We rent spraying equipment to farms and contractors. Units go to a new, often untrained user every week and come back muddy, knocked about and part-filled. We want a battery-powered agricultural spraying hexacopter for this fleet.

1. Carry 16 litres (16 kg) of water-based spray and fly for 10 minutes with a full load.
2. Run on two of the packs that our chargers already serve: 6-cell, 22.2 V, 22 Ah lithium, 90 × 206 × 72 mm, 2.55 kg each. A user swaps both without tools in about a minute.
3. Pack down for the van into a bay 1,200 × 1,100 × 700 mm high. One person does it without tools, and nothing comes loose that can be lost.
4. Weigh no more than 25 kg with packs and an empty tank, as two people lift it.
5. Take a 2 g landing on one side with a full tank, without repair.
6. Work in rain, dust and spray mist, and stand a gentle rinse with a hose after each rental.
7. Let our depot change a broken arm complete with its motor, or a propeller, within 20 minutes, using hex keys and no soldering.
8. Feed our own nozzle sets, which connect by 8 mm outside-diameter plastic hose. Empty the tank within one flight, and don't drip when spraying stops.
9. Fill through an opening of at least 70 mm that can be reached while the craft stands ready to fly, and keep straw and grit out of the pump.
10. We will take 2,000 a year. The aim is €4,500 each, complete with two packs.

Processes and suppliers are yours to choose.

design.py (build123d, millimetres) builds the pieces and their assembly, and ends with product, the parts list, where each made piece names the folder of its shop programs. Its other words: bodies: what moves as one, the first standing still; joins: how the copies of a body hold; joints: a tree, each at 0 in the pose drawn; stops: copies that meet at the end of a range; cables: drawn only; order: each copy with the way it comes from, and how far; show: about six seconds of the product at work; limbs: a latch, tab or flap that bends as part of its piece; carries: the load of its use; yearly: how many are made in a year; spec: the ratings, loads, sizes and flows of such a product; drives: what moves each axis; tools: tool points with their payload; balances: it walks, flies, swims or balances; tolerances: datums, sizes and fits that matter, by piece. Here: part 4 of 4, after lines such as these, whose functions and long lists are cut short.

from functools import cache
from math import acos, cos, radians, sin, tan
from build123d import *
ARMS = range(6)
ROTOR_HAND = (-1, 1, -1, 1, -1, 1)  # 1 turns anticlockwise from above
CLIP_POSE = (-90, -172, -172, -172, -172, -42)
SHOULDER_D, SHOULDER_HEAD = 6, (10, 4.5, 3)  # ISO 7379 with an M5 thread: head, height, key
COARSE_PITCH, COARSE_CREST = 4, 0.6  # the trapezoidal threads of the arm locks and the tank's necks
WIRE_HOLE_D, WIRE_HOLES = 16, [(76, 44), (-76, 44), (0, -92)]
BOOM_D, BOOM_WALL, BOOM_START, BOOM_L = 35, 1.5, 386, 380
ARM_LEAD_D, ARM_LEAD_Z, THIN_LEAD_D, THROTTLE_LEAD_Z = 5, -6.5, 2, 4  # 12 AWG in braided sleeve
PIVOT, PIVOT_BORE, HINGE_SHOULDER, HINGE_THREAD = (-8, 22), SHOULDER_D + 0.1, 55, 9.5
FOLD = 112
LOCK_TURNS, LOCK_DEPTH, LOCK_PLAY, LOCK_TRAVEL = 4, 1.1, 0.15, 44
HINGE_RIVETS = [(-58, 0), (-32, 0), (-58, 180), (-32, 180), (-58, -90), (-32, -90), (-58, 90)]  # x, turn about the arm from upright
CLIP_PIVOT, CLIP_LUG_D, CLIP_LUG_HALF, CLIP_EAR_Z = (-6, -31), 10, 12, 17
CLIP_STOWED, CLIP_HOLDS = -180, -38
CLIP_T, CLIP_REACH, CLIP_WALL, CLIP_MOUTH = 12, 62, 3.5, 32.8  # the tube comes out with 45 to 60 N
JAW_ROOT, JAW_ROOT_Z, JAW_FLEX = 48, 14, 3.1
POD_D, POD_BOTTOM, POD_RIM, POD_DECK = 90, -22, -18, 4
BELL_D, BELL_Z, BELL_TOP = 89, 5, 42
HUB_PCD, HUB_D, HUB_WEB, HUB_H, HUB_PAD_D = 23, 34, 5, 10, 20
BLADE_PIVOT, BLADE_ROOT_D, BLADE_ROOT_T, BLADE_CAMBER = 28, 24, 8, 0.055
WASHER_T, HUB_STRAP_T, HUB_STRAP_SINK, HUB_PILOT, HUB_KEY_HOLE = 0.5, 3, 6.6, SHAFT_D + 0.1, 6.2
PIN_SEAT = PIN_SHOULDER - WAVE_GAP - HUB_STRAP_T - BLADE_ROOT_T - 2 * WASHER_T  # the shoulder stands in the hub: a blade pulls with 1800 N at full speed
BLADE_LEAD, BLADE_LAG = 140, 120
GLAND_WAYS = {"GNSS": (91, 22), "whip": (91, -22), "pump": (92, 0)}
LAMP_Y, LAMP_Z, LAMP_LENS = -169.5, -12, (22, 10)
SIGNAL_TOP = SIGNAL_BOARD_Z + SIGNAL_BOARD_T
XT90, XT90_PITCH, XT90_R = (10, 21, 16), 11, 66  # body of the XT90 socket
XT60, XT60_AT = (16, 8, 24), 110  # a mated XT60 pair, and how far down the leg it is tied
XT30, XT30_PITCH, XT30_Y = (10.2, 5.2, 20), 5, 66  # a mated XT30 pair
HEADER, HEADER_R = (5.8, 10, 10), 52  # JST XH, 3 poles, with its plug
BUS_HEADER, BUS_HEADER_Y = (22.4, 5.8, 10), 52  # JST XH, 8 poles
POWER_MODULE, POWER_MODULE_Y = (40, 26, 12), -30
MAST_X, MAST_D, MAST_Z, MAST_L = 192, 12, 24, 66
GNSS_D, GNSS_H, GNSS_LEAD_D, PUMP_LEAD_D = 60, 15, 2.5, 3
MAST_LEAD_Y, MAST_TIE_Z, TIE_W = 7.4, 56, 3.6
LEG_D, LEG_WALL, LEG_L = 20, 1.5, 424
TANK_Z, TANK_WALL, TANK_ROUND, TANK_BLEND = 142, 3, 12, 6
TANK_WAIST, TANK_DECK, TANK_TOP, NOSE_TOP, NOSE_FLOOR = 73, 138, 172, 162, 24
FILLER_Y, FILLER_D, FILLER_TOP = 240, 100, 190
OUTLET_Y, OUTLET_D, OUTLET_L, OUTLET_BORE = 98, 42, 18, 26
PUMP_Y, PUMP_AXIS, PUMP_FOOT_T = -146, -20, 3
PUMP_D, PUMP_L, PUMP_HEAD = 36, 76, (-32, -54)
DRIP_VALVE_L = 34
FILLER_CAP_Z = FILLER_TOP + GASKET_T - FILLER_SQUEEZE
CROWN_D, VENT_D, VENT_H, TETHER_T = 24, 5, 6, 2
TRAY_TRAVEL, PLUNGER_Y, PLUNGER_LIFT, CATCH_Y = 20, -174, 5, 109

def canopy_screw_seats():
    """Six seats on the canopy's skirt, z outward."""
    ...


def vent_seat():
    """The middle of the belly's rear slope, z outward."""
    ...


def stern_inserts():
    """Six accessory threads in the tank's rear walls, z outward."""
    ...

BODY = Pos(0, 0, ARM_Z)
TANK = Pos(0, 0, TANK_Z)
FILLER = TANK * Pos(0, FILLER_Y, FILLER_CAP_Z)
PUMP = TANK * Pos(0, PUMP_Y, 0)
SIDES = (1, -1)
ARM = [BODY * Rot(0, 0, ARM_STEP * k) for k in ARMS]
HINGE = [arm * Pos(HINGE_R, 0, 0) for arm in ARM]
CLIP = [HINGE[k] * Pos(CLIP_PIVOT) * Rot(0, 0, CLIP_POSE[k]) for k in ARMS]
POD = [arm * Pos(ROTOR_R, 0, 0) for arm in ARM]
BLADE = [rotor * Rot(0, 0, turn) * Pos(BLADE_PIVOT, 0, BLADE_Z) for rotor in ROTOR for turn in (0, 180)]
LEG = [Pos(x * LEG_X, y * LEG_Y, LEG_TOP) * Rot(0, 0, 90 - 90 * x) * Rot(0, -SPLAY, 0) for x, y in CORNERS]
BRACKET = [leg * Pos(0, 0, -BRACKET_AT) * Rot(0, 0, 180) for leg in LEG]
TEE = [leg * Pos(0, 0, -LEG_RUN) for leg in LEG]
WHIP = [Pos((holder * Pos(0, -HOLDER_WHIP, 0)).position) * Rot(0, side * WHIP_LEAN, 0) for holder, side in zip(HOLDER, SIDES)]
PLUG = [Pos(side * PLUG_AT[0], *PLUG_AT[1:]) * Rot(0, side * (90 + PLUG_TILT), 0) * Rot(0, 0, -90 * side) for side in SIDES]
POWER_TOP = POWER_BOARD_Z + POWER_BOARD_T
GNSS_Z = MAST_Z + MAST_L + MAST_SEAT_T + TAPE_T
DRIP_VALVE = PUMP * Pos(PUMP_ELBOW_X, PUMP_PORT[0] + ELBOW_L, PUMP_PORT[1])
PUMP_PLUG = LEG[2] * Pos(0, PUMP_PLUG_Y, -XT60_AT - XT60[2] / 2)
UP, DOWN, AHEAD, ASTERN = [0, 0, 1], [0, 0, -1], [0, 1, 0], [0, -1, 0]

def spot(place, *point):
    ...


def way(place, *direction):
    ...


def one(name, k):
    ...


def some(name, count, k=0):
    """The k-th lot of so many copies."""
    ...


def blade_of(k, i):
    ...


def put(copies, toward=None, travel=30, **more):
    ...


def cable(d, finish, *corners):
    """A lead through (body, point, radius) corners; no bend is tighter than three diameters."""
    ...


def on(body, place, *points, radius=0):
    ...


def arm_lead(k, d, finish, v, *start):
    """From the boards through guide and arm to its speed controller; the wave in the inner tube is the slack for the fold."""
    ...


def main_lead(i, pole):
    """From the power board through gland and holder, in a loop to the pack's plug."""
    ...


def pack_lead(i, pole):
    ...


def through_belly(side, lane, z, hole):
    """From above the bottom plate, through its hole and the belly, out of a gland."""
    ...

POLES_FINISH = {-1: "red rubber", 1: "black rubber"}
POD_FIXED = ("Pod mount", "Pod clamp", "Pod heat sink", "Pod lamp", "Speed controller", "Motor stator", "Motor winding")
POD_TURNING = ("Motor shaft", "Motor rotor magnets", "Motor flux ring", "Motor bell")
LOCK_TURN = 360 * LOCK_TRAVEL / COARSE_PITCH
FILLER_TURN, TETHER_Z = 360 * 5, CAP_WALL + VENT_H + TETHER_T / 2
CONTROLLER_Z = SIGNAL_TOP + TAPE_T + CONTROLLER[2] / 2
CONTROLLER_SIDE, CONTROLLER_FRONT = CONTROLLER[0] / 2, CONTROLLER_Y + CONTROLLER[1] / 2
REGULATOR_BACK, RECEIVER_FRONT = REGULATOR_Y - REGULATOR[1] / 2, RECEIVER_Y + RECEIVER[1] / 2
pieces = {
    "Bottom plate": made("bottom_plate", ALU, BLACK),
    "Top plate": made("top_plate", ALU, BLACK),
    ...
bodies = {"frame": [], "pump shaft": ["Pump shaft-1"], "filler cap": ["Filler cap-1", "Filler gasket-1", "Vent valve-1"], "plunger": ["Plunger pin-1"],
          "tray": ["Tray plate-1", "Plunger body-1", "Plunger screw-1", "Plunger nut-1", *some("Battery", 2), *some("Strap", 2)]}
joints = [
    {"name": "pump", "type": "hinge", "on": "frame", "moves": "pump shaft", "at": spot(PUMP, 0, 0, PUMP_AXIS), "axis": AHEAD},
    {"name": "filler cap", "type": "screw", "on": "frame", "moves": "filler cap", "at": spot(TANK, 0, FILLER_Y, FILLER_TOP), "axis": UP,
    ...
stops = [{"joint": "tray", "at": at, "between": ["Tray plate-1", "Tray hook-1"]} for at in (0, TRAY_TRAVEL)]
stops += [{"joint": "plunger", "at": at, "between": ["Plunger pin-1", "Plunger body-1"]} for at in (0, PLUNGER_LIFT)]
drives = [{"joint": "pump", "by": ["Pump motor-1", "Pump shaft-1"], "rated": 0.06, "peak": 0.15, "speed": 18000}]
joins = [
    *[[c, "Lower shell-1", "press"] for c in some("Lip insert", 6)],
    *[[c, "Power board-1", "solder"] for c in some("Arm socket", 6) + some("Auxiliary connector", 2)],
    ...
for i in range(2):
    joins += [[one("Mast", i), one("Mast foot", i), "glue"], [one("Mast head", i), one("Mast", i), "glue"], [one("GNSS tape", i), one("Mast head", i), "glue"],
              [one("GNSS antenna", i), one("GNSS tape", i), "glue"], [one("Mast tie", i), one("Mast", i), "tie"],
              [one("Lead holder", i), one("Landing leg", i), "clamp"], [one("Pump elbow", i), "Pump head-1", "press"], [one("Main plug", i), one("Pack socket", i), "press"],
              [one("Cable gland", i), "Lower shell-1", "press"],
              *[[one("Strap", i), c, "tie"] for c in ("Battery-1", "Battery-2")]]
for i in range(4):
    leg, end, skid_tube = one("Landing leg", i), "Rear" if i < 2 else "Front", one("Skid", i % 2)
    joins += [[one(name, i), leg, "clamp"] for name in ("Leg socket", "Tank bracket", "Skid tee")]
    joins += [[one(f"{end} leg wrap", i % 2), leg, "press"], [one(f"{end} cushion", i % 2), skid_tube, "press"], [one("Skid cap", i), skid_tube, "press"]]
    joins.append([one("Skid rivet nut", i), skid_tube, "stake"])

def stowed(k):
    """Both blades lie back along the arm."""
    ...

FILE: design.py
for k in ARMS:
    n, hand, ahead = k + 1, ROTOR_HAND[k], (k + 1) % 6
    bodies[f"arm {n}"] = ([one(name, k) for name in ("Hinge knuckle", "Outer arm tube", "Pod rivet", *POD_FIXED)] + some("Knuckle rivet", 2, k)
                          + some("Pod screw", 4, k) + some("Heat sink screw", 4, k) + some("Bearing outer ring", 2, k))
    bodies[f"sleeve {n}"] = [one("Lock sleeve", k)]
    bodies[f"clip {n}"] = [one("Arm clip", k)]
    bodies[f"rotor {n}"] = ([one(name, k) for name in (*POD_TURNING, "Hub", "Hub top plate")] + some("Bearing inner ring", 2, k)
                            + some("Hub screw", 4, k) + some("Pivot screw", 2, k) + some("Friction washer", 4, k) + some("Blade wave washer", 2, k))
    clip_range = [end - CLIP_POSE[k] for end in (CLIP_STOWED, CLIP_HOLDS)]
    joints += [
        {"name": f"fold {n}", "type": "hinge", "on": "frame", "moves": f"arm {n}", "at": spot(HINGE[k], *PIVOT, 0), "axis": UP, "range": [0, FOLD],
         "after": {**stowed(k), **stowed(ahead), **stowed((k + 2) % 6), f"clip {ahead + 1}": min(CLIP_POSE) - CLIP_POSE[ahead],
                   f"lock {n}": LOCK_TURN, f"lock {ahead + 1}": LOCK_TURN, f"fold {ahead + 1}": 70},  # the next arm gives way first
         "holds_by": [one("Lock sleeve", k), one("Hinge base", k)]},  # when open; when folded, the next arm's clip holds it
        {"name": f"lock {n}", "type": "screw", "on": f"arm {n}", "moves": f"sleeve {n}", "at": spot(HINGE[k], 0, 0, 0), "axis": way(ARM[k], 1, 0, 0),
         "pitch": COARSE_PITCH, "range": [0, LOCK_TURN], "comes_out": True},  # it leaves the hinge base's thread in its fifth turn, and slides from there
        {"name": f"clip {n}", "type": "hinge", "on": "frame", "moves": f"clip {n}", "at": spot(HINGE[k], *CLIP_PIVOT, 0), "axis": UP, "range": clip_range,
         "holds_by": [one("Clip wave washer", k), one("Arm clip", k)]},
        {"name": f"rotor {n}", "type": "hinge", "on": f"arm {n}", "moves": f"rotor {n}", "at": spot(POD[k], 0, 0, BELL_TOP), "axis": UP},
    ]
    for i, letter in enumerate("ab"):
        bodies[f"blade {n}{letter}"] = [blade_of(k, i)]
        joints.append({"name": f"blade {n}{letter}", "type": "hinge", "on": f"rotor {n}", "moves": f"blade {n}{letter}", "at": spot(BLADE[2 * k + i], 0, 0, 0), "axis": UP,
                       "range": sorted((hand * BLADE_LEAD, -hand * BLADE_LAG)), "holds_by": [one("Friction washer", 4 * k + 2 * i), blade_of(k, i)]})
    stops += [{"joint": f"fold {n}", "at": at, "between": [one("Hinge knuckle", k), one("Hinge base", k)]} for at in (0, FOLD)]
    stops.append({"joint": f"lock {n}", "at": 0, "between": [one("Lock sleeve", k), one("Hinge base", k)]})
    stops.append({"joint": f"clip {n}", "at": clip_range[1], "between": [one("Arm clip", k), one("Hinge base", k)]})
    drives.append({"joint": f"rotor {n}", "by": [one("Motor stator", k), one("Motor rotor magnets", k)], "rated": 2.8, "peak": 6, "speed": 24000})
    joins += [[one(a, k), one(b, k), "glue"] for a, b in (("Speed controller", "Pod heat sink"), ("Pod lamp", "Pod heat sink"), ("Motor stator", "Pod mount"),
                                                          ("Motor rotor magnets", "Motor flux ring"), ("Motor flux ring", "Motor bell"))]
    joins += [[c, one("Pod mount", k), "press"] for c in some("Bearing outer ring", 2, k)]
    joins += [[c, one("Motor shaft", k), "press"] for c in some("Bearing inner ring", 2, k) + [one("Motor bell", k)]]
    joins += [[one("Outer arm tube", k), one("Hinge knuckle", k), "glue"], [one("Pod clamp", k), one("Outer arm tube", k), "clamp"],
              [one("Hinge base", k), one("Inner arm tube", k), "glue"], [one("Arm collar", k), one("Inner arm tube", k), "press"],
              [one("Bung", k), one("Inner arm tube", k), "snap"], [one("Arm plug", k), one("Arm socket", k), "press"], [one("Lead guide", k), one("Inner arm tube", k), "press"]]
    joins += [[c, one("Outer arm tube", k), "stake"] for c in some("Knuckle rivet", 2, k) + [one("Pod rivet", k)]]
    joins += [[c, one("Inner arm tube", k), "stake"] for c in some("Hinge rivet", len(HINGE_RIVETS), k)]

# The folded tube of the arm behind wedges each clip's jaws apart; they bend along their length rather than turn
limbs = [{"name": f"{name} jaw {k + 1}", "of": one("Arm clip", k), "box": [[JAW_ROOT, -CLIP_T, low], [CLIP_REACH + 16, CLIP_T, low + 16]],
          "at": spot(CLIP[k], JAW_ROOT, 0, side * JAW_ROOT_Z), "axis": way(CLIP[k], 0, -side, 0), "range": [0, JAW_FLEX]}
         for k in ARMS for name, side, low in (("upper", 1, 8), ("lower", -1, -24))]


def arm_steps(k):
    out, back = way(ARM[k], 1, 0, 0), way(ARM[k], -1, 0, 0)
    rivets = some("Hinge rivet", len(HINGE_RIVETS), k)
    pod = [one(name, k) for name in POD_FIXED + POD_TURNING] + some("Bearing outer ring", 2, k) + some("Bearing inner ring", 2, k)
    return [
        {"group": f"arm {k + 1}", "steps": [
            put(one("Inner arm tube", k)), put(one("Hinge base", k), out, 60),
            *[put([c for c, (_, t) in zip(rivets, HINGE_RIVETS) if t == turn], way(ARM[k] * Rot(turn, 0, 0), 0, 0, 1), 10) for turn in (0, 180, -90, 90)],
            put(one("Bung", k), UP, 10), put(one("Arm collar", k), back, 110),
            put(one("Hinge knuckle", k), out, 65), put(one("Hinge washer", 2 * k), UP, 10), put(one("Hinge bolt", k), UP, 70),
            put(one("Hinge washer", 2 * k + 1), DOWN, 15), put(one("Hinge nut", k), DOWN, 15),
            put(one("Outer arm tube", k), out, 60), *[put(c, way(ARM[k], 0, side, 0), 10) for c, side in zip(some("Knuckle rivet", 2, k), SIDES)],
            put(one("Lock sleeve", k), path=[way(ARM[k], LOCK_TRAVEL, 0, 0), way(ARM[k], BOOM_L, 0, 0)], lead=COARSE_PITCH, at=spot(HINGE[k], 0, 0, 0)),
            *[put(one(name, k), way(ARM[k], 0, -1, 0), 30) for name in ("Clip wave washer", "Arm clip")], put(one("Clip screw", k), UP, 55), put(one("Clip nut", k), DOWN, 15),
            put(pod, out, 50), put(one("Pod rivet", k), DOWN, 10), put(some("Pod screw", 4, k), UP, 60), put(some("Heat sink screw", 4, k), DOWN, 20),
            put(one("Lead guide", k), back)]},  # the pod's leads have come through with their plugs on, and are laid in its slits
        put(f"@arm {k + 1}", UP, 60),  # laid in its open saddle; for service it slides out and in with the caps slack
        put(some("Clamp cap", 2, k), UP), put(some("Clamp screw", 4, k), UP),  # tightened to 0.8 N m
        put(one("Retaining screw", k), UP, 15), put(one("Arm plug", k), UP, 60)]


def propeller_steps(k):
    """It is stacked on its two pivot screws, heads down, then balanced, and fitted as a unit."""
    washers = some("Friction washer", 4, k)
    return [{"group": f"propeller {k + 1}", "steps": [
        put(one("Hub top plate", k)), put(some("Blade wave washer", 2, k), UP), put(some("Pivot screw", 2, k), UP),
        *[put(copies, DOWN) for copies in (washers[1::2], [blade_of(k, 0), blade_of(k, 1)], washers[::2], one("Hub", k))]]},
        put(f"@propeller {k + 1}", UP), put(some("Hub screw", 4, k), UP, 40)]


def leg_steps(i):
    """One leg is built on the bench, where a driver reaches all its screws, and is then screwed under the bottom plate."""
    along = way(LEG[i], 0, 0, 1)
    steps = [put(one("Landing leg", i)), put(one("Rear leg wrap" if i < 2 else "Front leg wrap", i % 2), along, LEG_L),
             put(one("Tank bracket", i), along, 260), put([one("Locating screw", 4 + i), *some("Pinch screw", 2, 4 + i)], way(BRACKET[i], 0, -1, 0), 20)]
    if i < 2:
        steps += [put(one("Lead holder", i), along, 90), put(one("Pinch screw", 16 + i), ASTERN, 20)]
    steps += [put(one("Leg socket", i), along, 50), put([one("Locating screw", i), *some("Pinch screw", 2, i)], way(LEG[i], 0, -1, 0), 20)]
    return [{"group": f"leg {i + 1}", "steps": steps}, put(f"@leg {i + 1}", DOWN, 40), put(some("Leg socket screw", 3, i), UP, 60)]


def skid_steps(s):
    """A skid with its tees is pushed onto the two legs of its side."""
    legs, out = (s, s + 2), way(TEE[s], 1, 0, 0)
    steps = [put(one("Skid", s)), put([one("Skid rivet nut", i) for i in legs], out, 12)]
    for i, end, outward in zip(legs, ("Rear", "Front"), (ASTERN, AHEAD)):
        steps += [put(one("Skid tee", i), outward, 230), put(one("Skid screw", i), out, 25), put(one(f"{end} cushion", s), outward, 180), put(one("Skid cap", i), outward, 20)]
    return [{"group": f"skid {s + 1}", "steps": steps}, put(f"@skid {s + 1}", way(LEG[s], 0, 0, -1), 40),
            *[step for i in legs for step in (put(some("Tee nut", 2, i), way(TEE[i], -1, 0, 0), 15), put(some("Tee screw", 2, i), out, 25))]]


# Screws without a lock nut take medium thread lock; those of canopy and lower shell take a grade for plastics, as the usual one cracks ABS.
order = [
    put("Bottom plate-1"), put(some("Standoff", 8), UP, 10),
    put(some("Clamp saddle", 6) + some("Limit post", 6), UP), put(some("Bottom plate screw", 24) + some("Post screw", 6), DOWN, 12),
    {"group": "signal board", "steps": [put("Signal board-1"), put(some("Signal connector", 6) + ["Bus connector-1", "Controller tape-1", "Power module-1"], UP),
                                        put("Flight controller-1", UP)]},
    # The power board comes tested, with its four leads and their plugs, which pass the belly's gland openings
    {"group": "power board", "steps": [put("Power board-1"), put(some("Arm socket", 6) + some("Auxiliary connector", 2), UP)]},
    put("@power board", DOWN), put(some("Power board screw", 4), DOWN, 15), put("Radio receiver-1", UP, 60),
    {"group": "lower shell", "steps": [
        put("Lower shell-1"), *[put(one("Lip insert", i), way(seat.location, 0, 0, -1), 8) for i, seat in enumerate(canopy_screw_seats())],
        put("Status lamp-1", AHEAD, 12), put(some("Leg seal", 4), UP, 50), put("Breather patch-1", way(vent_seat().location, 0, 0, 1), 5)]},
    put("@lower shell", DOWN, 70), put(some("Shell screw", 4), DOWN), put(some("Cable gland", 2), DOWN, 10), put("Sealing pin-1", DOWN, 12),
    *[step for i in range(4) for step in leg_steps(i)], *skid_steps(0), *skid_steps(1),
    *[put(some("Lead bush", 2, s), way(LEG[s], 0, 0, -1), 20) for s in range(2)],
    *[step for k in ARMS for step in arm_steps(k)],
    {"group": "top plate", "steps": [put("Top plate-1"), put("Pump regulator-1", DOWN)]}, put("@top plate", UP), put(some("Top plate screw", 24), UP, 12),
    # The signal board goes in, and comes out, through the hatch; the two outlets' fuses lie in holders under it
    put(some("Board spacer", 4), UP, 60), put("@signal board", UP, 60), put(some("Signal board screw", 4), UP, 60),
    {"group": "pump", "steps": [put(["Pump motor-1", "Pump shaft-1", "Pump head-1"]), put(some("Pump head screw", 5), ASTERN, 20),
                                put("Pump elbow-1", [1, 0, 0], 15), put("Pump elbow-2", [-1, 0, 0], 15), put("Anti-drip valve-1", AHEAD, 15)]},
    {"group": "outlet cap", "steps": [put("Outlet cap-1"), put("Outlet gasket-1", UP)]},
    {"group": "filler cap", "steps": [put("Filler cap-1"), put("Filler gasket-1", DOWN), put("Vent valve-1", UP, 10)]},
    {"group": "tank", "steps": [
        put("Tank-1"), put("Filler neck-1", UP, 10), put("Outlet neck-1", DOWN, 10),
        put(some("Tank insert", 4), DOWN, 15), put(["Plunger bush-1"] + some("Tank insert", 13)[4:], UP, 15),
        *[put([one("Stern boss", i), one("Stern insert", i)], way(place, 0, 0, 1), 12) for i, place in enumerate(stern_inserts())], put("Tail marker-1", ASTERN, 5),
        put("@outlet cap", DOWN, lead=COARSE_PITCH, at=spot(TANK, 0, OUTLET_Y, 0)),
        put("Elbow O-ring-1", DOWN, 5), put("Outlet elbow-1", DOWN, 15),
        put("@pump", DOWN), put(some("Pump screw", 4), DOWN, 50), put("Suction hose-1", in_place="threaded"),
        put(["Tray keeper-1", "Tray hook-1"], UP, 40), put(["Keeper screw-1", *some("Hook screw", 2)], UP, 40), put("Strainer-1", UP, 45),
        put("@filler cap", UP, lead=COARSE_PITCH, at=spot(TANK, 0, FILLER_Y, 0))]},
    put("@tank", path=[[0, 0, -75], [0, 520, 0]]), *[put(some(name, 4), DOWN, 50) for name in ("Tank sleeve", "Tank washer", "Tank screw")],
    put("Hatch-1", UP), put(some("Hatch screw", 6), UP, 15),
    put(some("Mast foot", 2), UP, 40), put(some("Clamp cap", 2, 6), DOWN), put(some("Clamp screw", 4, 6), DOWN),
    *[put(some(name, 2), UP) for name in ("Mast", "Mast head", "GNSS tape", "GNSS antenna")],
    put("Pump connector-1", ASTERN, 10), put(["Leg tie-1", *some("Mast tie", 2)], in_place="tied"),
    put("Canopy-1", UP, 120), *[put(one("Canopy screw", i), way(seat.location, 0, 0, 1), 9) for i, seat in enumerate(canopy_screw_seats())],
    *[put(one("Whip antenna", i), path=[[0, -10, 0], [side * 60, 0, 0], [0, 0, 300]]) for i, side in enumerate(SIDES)],
    *[step for k in ARMS for step in propeller_steps(k)],
    {"group": "tray", "steps": [put("Tray plate-1"), put("Plunger screw-1", DOWN, 15), put("Battery-1", UP), put("Battery-2", UP, 80), put(some("Strap", 2), in_place="threaded")]},
    put("@tray", path=[[0, -TRAY_TRAVEL, 0], [0, 0, 12], [0, -320, 0]]),
    put(["Plunger body-1", "Plunger pin-1"], UP, 15), put("Plunger nut-1", UP, 25),  # it is bolted on at the bench, and its pin is held up while the tray goes in
    *[put(one(name, i), way(PLUG[i], 0, 0, 1), 25) for i in range(2) for name in ("Pack socket", "Main plug")],
]

# Supply rails
#   44.4 V: two 6S 22 Ah packs (550 A), in series on the power board; 6 AWG silicone leads, anti-spark plugs for 200 A, and 450 A for 10 s.
#           100 A in loaded hover, 150 A in a climb, 300 A at top speed; the six motors' peak of 420 A warms the leads by 50 K in 10 s.
#           No fuse lies between packs and rotors, since it would drop the craft; each controller limits its own current.
#           Each rotor's 80 A controller hangs on one XT90 socket by a 12 AWG pair in braided sleeve (17 A in hover, 70 A at most); its lamp is fed inside the pod.
#           The cells have no cut-out, which would drop the craft: the power module reads their voltage, and the flight controller lands at 3.5 V a cell.
#           They are charged off the craft, on a balancing charger.
#   12 V:   pump regulator, 6 A, from the front XT30 outlet (5 A fuse); one two-core lead, with an XT60 plug on the leg, to the 25 W pump.
#   5 V:    power module, 3 A, from the rear XT30 outlet (2 A fuse), to the flight controller, which feeds receiver, GNSS heads and status lamp.
# Signals: flight controller, ribbon, signal board, one lead to each controller; one lead to the pump regulator for speed and empty tank;
#          one sense lead brings the packs' voltage from the power module to the flight controller.
# There are no brakes, encoders or fans. The stop is the radio's motor cut; the pack plugs are the main switch.
cables = [
    *[arm_lead(k, ARM_LEAD_D, POLES_FINISH[pole], -pole * XT90_PITCH / 2, (XT90_R + XT90[0] / 2, ARM_LEAD_Z)) for k in ARMS for pole in SIDES],
    *[arm_lead(k, THIN_LEAD_D, "grey rubber", 0, (HEADER_R, SIGNAL_TOP + HEADER[2]), (HEADER_R, THROTTLE_LEAD_Z)) for k in ARMS],
    *[lead(i, pole) for lead in (main_lead, pack_lead) for i in range(2) for pole in SIDES],
    # Ribbon to the signal board; supply to the power module; 5 V and the sense lead to the flight controller
    cable(1.2, "grey rubber", *on("frame", BODY, (0, CONTROLLER_FRONT, CONTROLLER_Z), (0, 36, CONTROLLER_Z), (0, 42, 0), (0, BUS_HEADER_Y, 0), (0, BUS_HEADER_Y, SIGNAL_TOP + BUS_HEADER[2]))),
    *[cable(2, POLES_FINISH[pole], *on("frame", BODY, (x, -XT30_Y, POWER_TOP + XT30[2]), (x, -XT30_Y, -3), (x, -56, -3), (x, -49, -9), (x, POWER_MODULE_Y - POWER_MODULE[1] / 2, -9)))
      for pole in SIDES for x in [pole * XT30_PITCH / 2]],
    cable(2, "red rubber", *on("frame", BODY, (POWER_MODULE[0] / 2, -22, CONTROLLER_Z), (36, -22, CONTROLLER_Z), (36, -6, CONTROLLER_Z), (CONTROLLER_SIDE, -6, CONTROLLER_Z))),
    cable(1.5, "yellow rubber", *on("frame", BODY, (-POWER_MODULE[0] / 2, -22, CONTROLLER_Z), (-33, -22, CONTROLLER_Z), (-33, -9, CONTROLLER_Z), (-CONTROLLER_SIDE, -9, CONTROLLER_Z))),
    # Pump regulator: supply, control lead, and the lead down the front leg to the pump
    *[cable(2, POLES_FINISH[pole], *on("frame", BODY, (x, XT30_Y, POWER_TOP + XT30[2]), (x, XT30_Y, 8), (x, REGULATOR_BACK, 8))) for pole in SIDES for x in [pole * XT30_PITCH / 2]],
    cable(2, "yellow rubber", *on("frame", BODY, (-10, CONTROLLER_FRONT, CONTROLLER_Z), (-10, 36, CONTROLLER_Z), (-10, 48, 14), (-10, REGULATOR_BACK, 14))),
    cable(PUMP_LEAD_D, "black rubber", *on("frame", BODY, (10, REGULATOR_BACK, 14), (10, 52, 14), (40, 32, 8), *through_belly(1, 3, -37.5, "pump")),
          *on("frame", PUMP_PLUG, (0, -4, 74), (0, 0, 40), (0, 0, XT60[2]))),
    cable(PUMP_LEAD_D, "black rubber", *on("frame", PUMP_PLUG, (0, 0, 0), (0, 0, -14), (0, -6, -42)), *on("frame", BODY, (192, 48, -228), (192, 48, -285), (90, 20, -318)),
          *on("frame", PUMP, (10, PUMP_L + 35, -5), (10, PUMP_L + 15, PUMP_AXIS), (10, PUMP_L, PUMP_AXIS))),
    # Receiver: 5 V pair and data lead; status lamp
    cable(2, "red rubber", *on("frame", BODY, (10, RECEIVER_FRONT, -16), (10, -100, -16), (10, -70, 4), (10, -50, 4), (42, -20, 2), (42, 2, CONTROLLER_Z), (CONTROLLER_SIDE, 2, CONTROLLER_Z))),
    cable(2, "grey rubber", *on("frame", BODY, (-10, RECEIVER_FRONT, -16), (-10, -100, -16), (-10, -70, 4), (-10, -50, 4), (-38, -22, 2), (-38, -6, CONTROLLER_Z), (-CONTROLLER_SIDE, -6, CONTROLLER_Z))),
    cable(2, "black rubber", *on("frame", BODY, (0, LAMP_Y + 7, LAMP_Z), (0, -154, LAMP_Z), (0, -140, 0), (-6, -60, 10), (-42, -20, 8), (-42, 2, CONTROLLER_Z), (-CONTROLLER_SIDE, 2, CONTROLLER_Z))),
    # GNSS heads, whip antennas
    *[cable(GNSS_LEAD_D, "black rubber", *on("frame", BODY, (side * CONTROLLER_SIDE, 18, CONTROLLER_Z), (side * 38, 18, CONTROLLER_Z), *through_belly(side, -2, -41, "GNSS"),
                                             (side * 150, 24, -56), (side * 178, 26, -24), (side * 178, 26, 22), (side * MAST_X, MAST_LEAD_Y, 48),
                                             (side * MAST_X, MAST_LEAD_Y, 66), (side * MAST_X, 22, 80), (side * MAST_X, 22, GNSS_Z)))
      for side in SIDES],
    *[cable(GNSS_LEAD_D, "black rubber", *on("frame", BODY, (side * 3, RECEIVER_FRONT, -16), (side * 3, WIRE_HOLES[2][1], -16), (side * 3, WIRE_HOLES[2][1], -42), (side * 70, -45, -42),
                                             (side * x, y, -39), (side * x, y, -64), (side * 100, -60, -78), (side * 120, -97, -117)),
            *on("frame", WHIP[i], (0, -7, -20), (0, -7, -7))) for i, side in enumerate(SIDES) for x, y in [GLAND_WAYS["whip"]]],
    # The filler cap's tether
    cable(TETHER_T, "black plastic", *on("filler cap", FILLER, (0, 4, TETHER_Z), (0, 62, TETHER_Z)),
          *on("frame", FILLER, (0, 66, NOSE_TOP + 5 - FILLER_CAP_Z), (0, FILLER_D / 2, NOSE_TOP + 5 - FILLER_CAP_Z))),
]

SPIN = 3 * 360
product = {
    "name": "Agricultural spraying hexacopter drone",
    "yearly": 2000,
    "pieces": pieces, "bodies": bodies, "joins": joins, "joints": joints, "stops": stops, "limbs": limbs, "drives": drives, "cables": cables, "order": order,
    # Both pivot screws pass close holes in the top plate and in the hub
    "tolerances": {name: {"general": "ISO 2768-mK", "datums": [[0, HUB_D / 2 - 2, 0], [0, bore / 2, HUB_STRAP_T / 2]],
                          "features": [{"at": [side * BLADE_PIVOT, 0, z], "d": SHOULDER_D, "position": 0.05} for side in SIDES]}
                   for name, bore, z in (("Hub", HUB_PILOT, HUB_H - PIN_SEAT / 2), ("Hub top plate", HUB_KEY_HOLE, HUB_STRAP_T / 2))},
    "balances": True,
    "tools": [{"on": "Tank-1", "at": spot(TANK, 0, 0, TANK_WALL), "payload_kg": 16}],
    "carries": [{"on": ["Tank-1"], "newtons": 160}],
    "show": [
        {"move": {"pump": 2 * SPIN, **{f"rotor {k + 1}": ROTOR_HAND[k] * SPIN + stowed(k)[f"rotor {k + 1}"] for k in ARMS}}, "seconds": 2.5, "steady": True},
        {"move": {name: at for k in ARMS for name, at in stowed(k).items() if "blade" in name} | {f"lock {k + 1}": LOCK_TURN for k in ARMS}
         | {f"clip {k + 1}": CLIP_HOLDS - CLIP_POSE[k] for k in ARMS}, "seconds": 0.8},
        *[{"move": {f"fold {k + 1}": fold for k in ARMS} | {limb["name"]: flex for limb in limbs}, "seconds": seconds}
          for fold, flex, seconds in ((FOLD - 1, JAW_FLEX, 1.2), (FOLD, JAW_FLEX, 0.1), (FOLD, 0, 0.2), (FOLD, JAW_FLEX, 0.2), (0, 0, 1.2))],
        {"move": {name: 0 for k in ARMS for name in (f"lock {k + 1}", f"blade {k + 1}a", f"blade {k + 1}b")}, "seconds": 0.8},
    ],
    "spec": {
        "grams": 20000,
        "volts": 44.4, "watts": 4400, "run_hours": 0.17, "use": "outdoor", "rpm": 2750,
        "loads": [{"on": "Pod mount-1", "newtons": 150, "way": UP, "at": spot(POD[0], 0, 0, POD_DECK)}],  # full thrust
        "flows": [{"of": "water", "bar": 0.1, "in": spot(TANK, 0, OUTLET_Y, -OUTLET_L + 6), "out": spot(DRIP_VALVE, 0, DRIP_VALVE_L - 2, 0), "bore": 5}],
    },
}
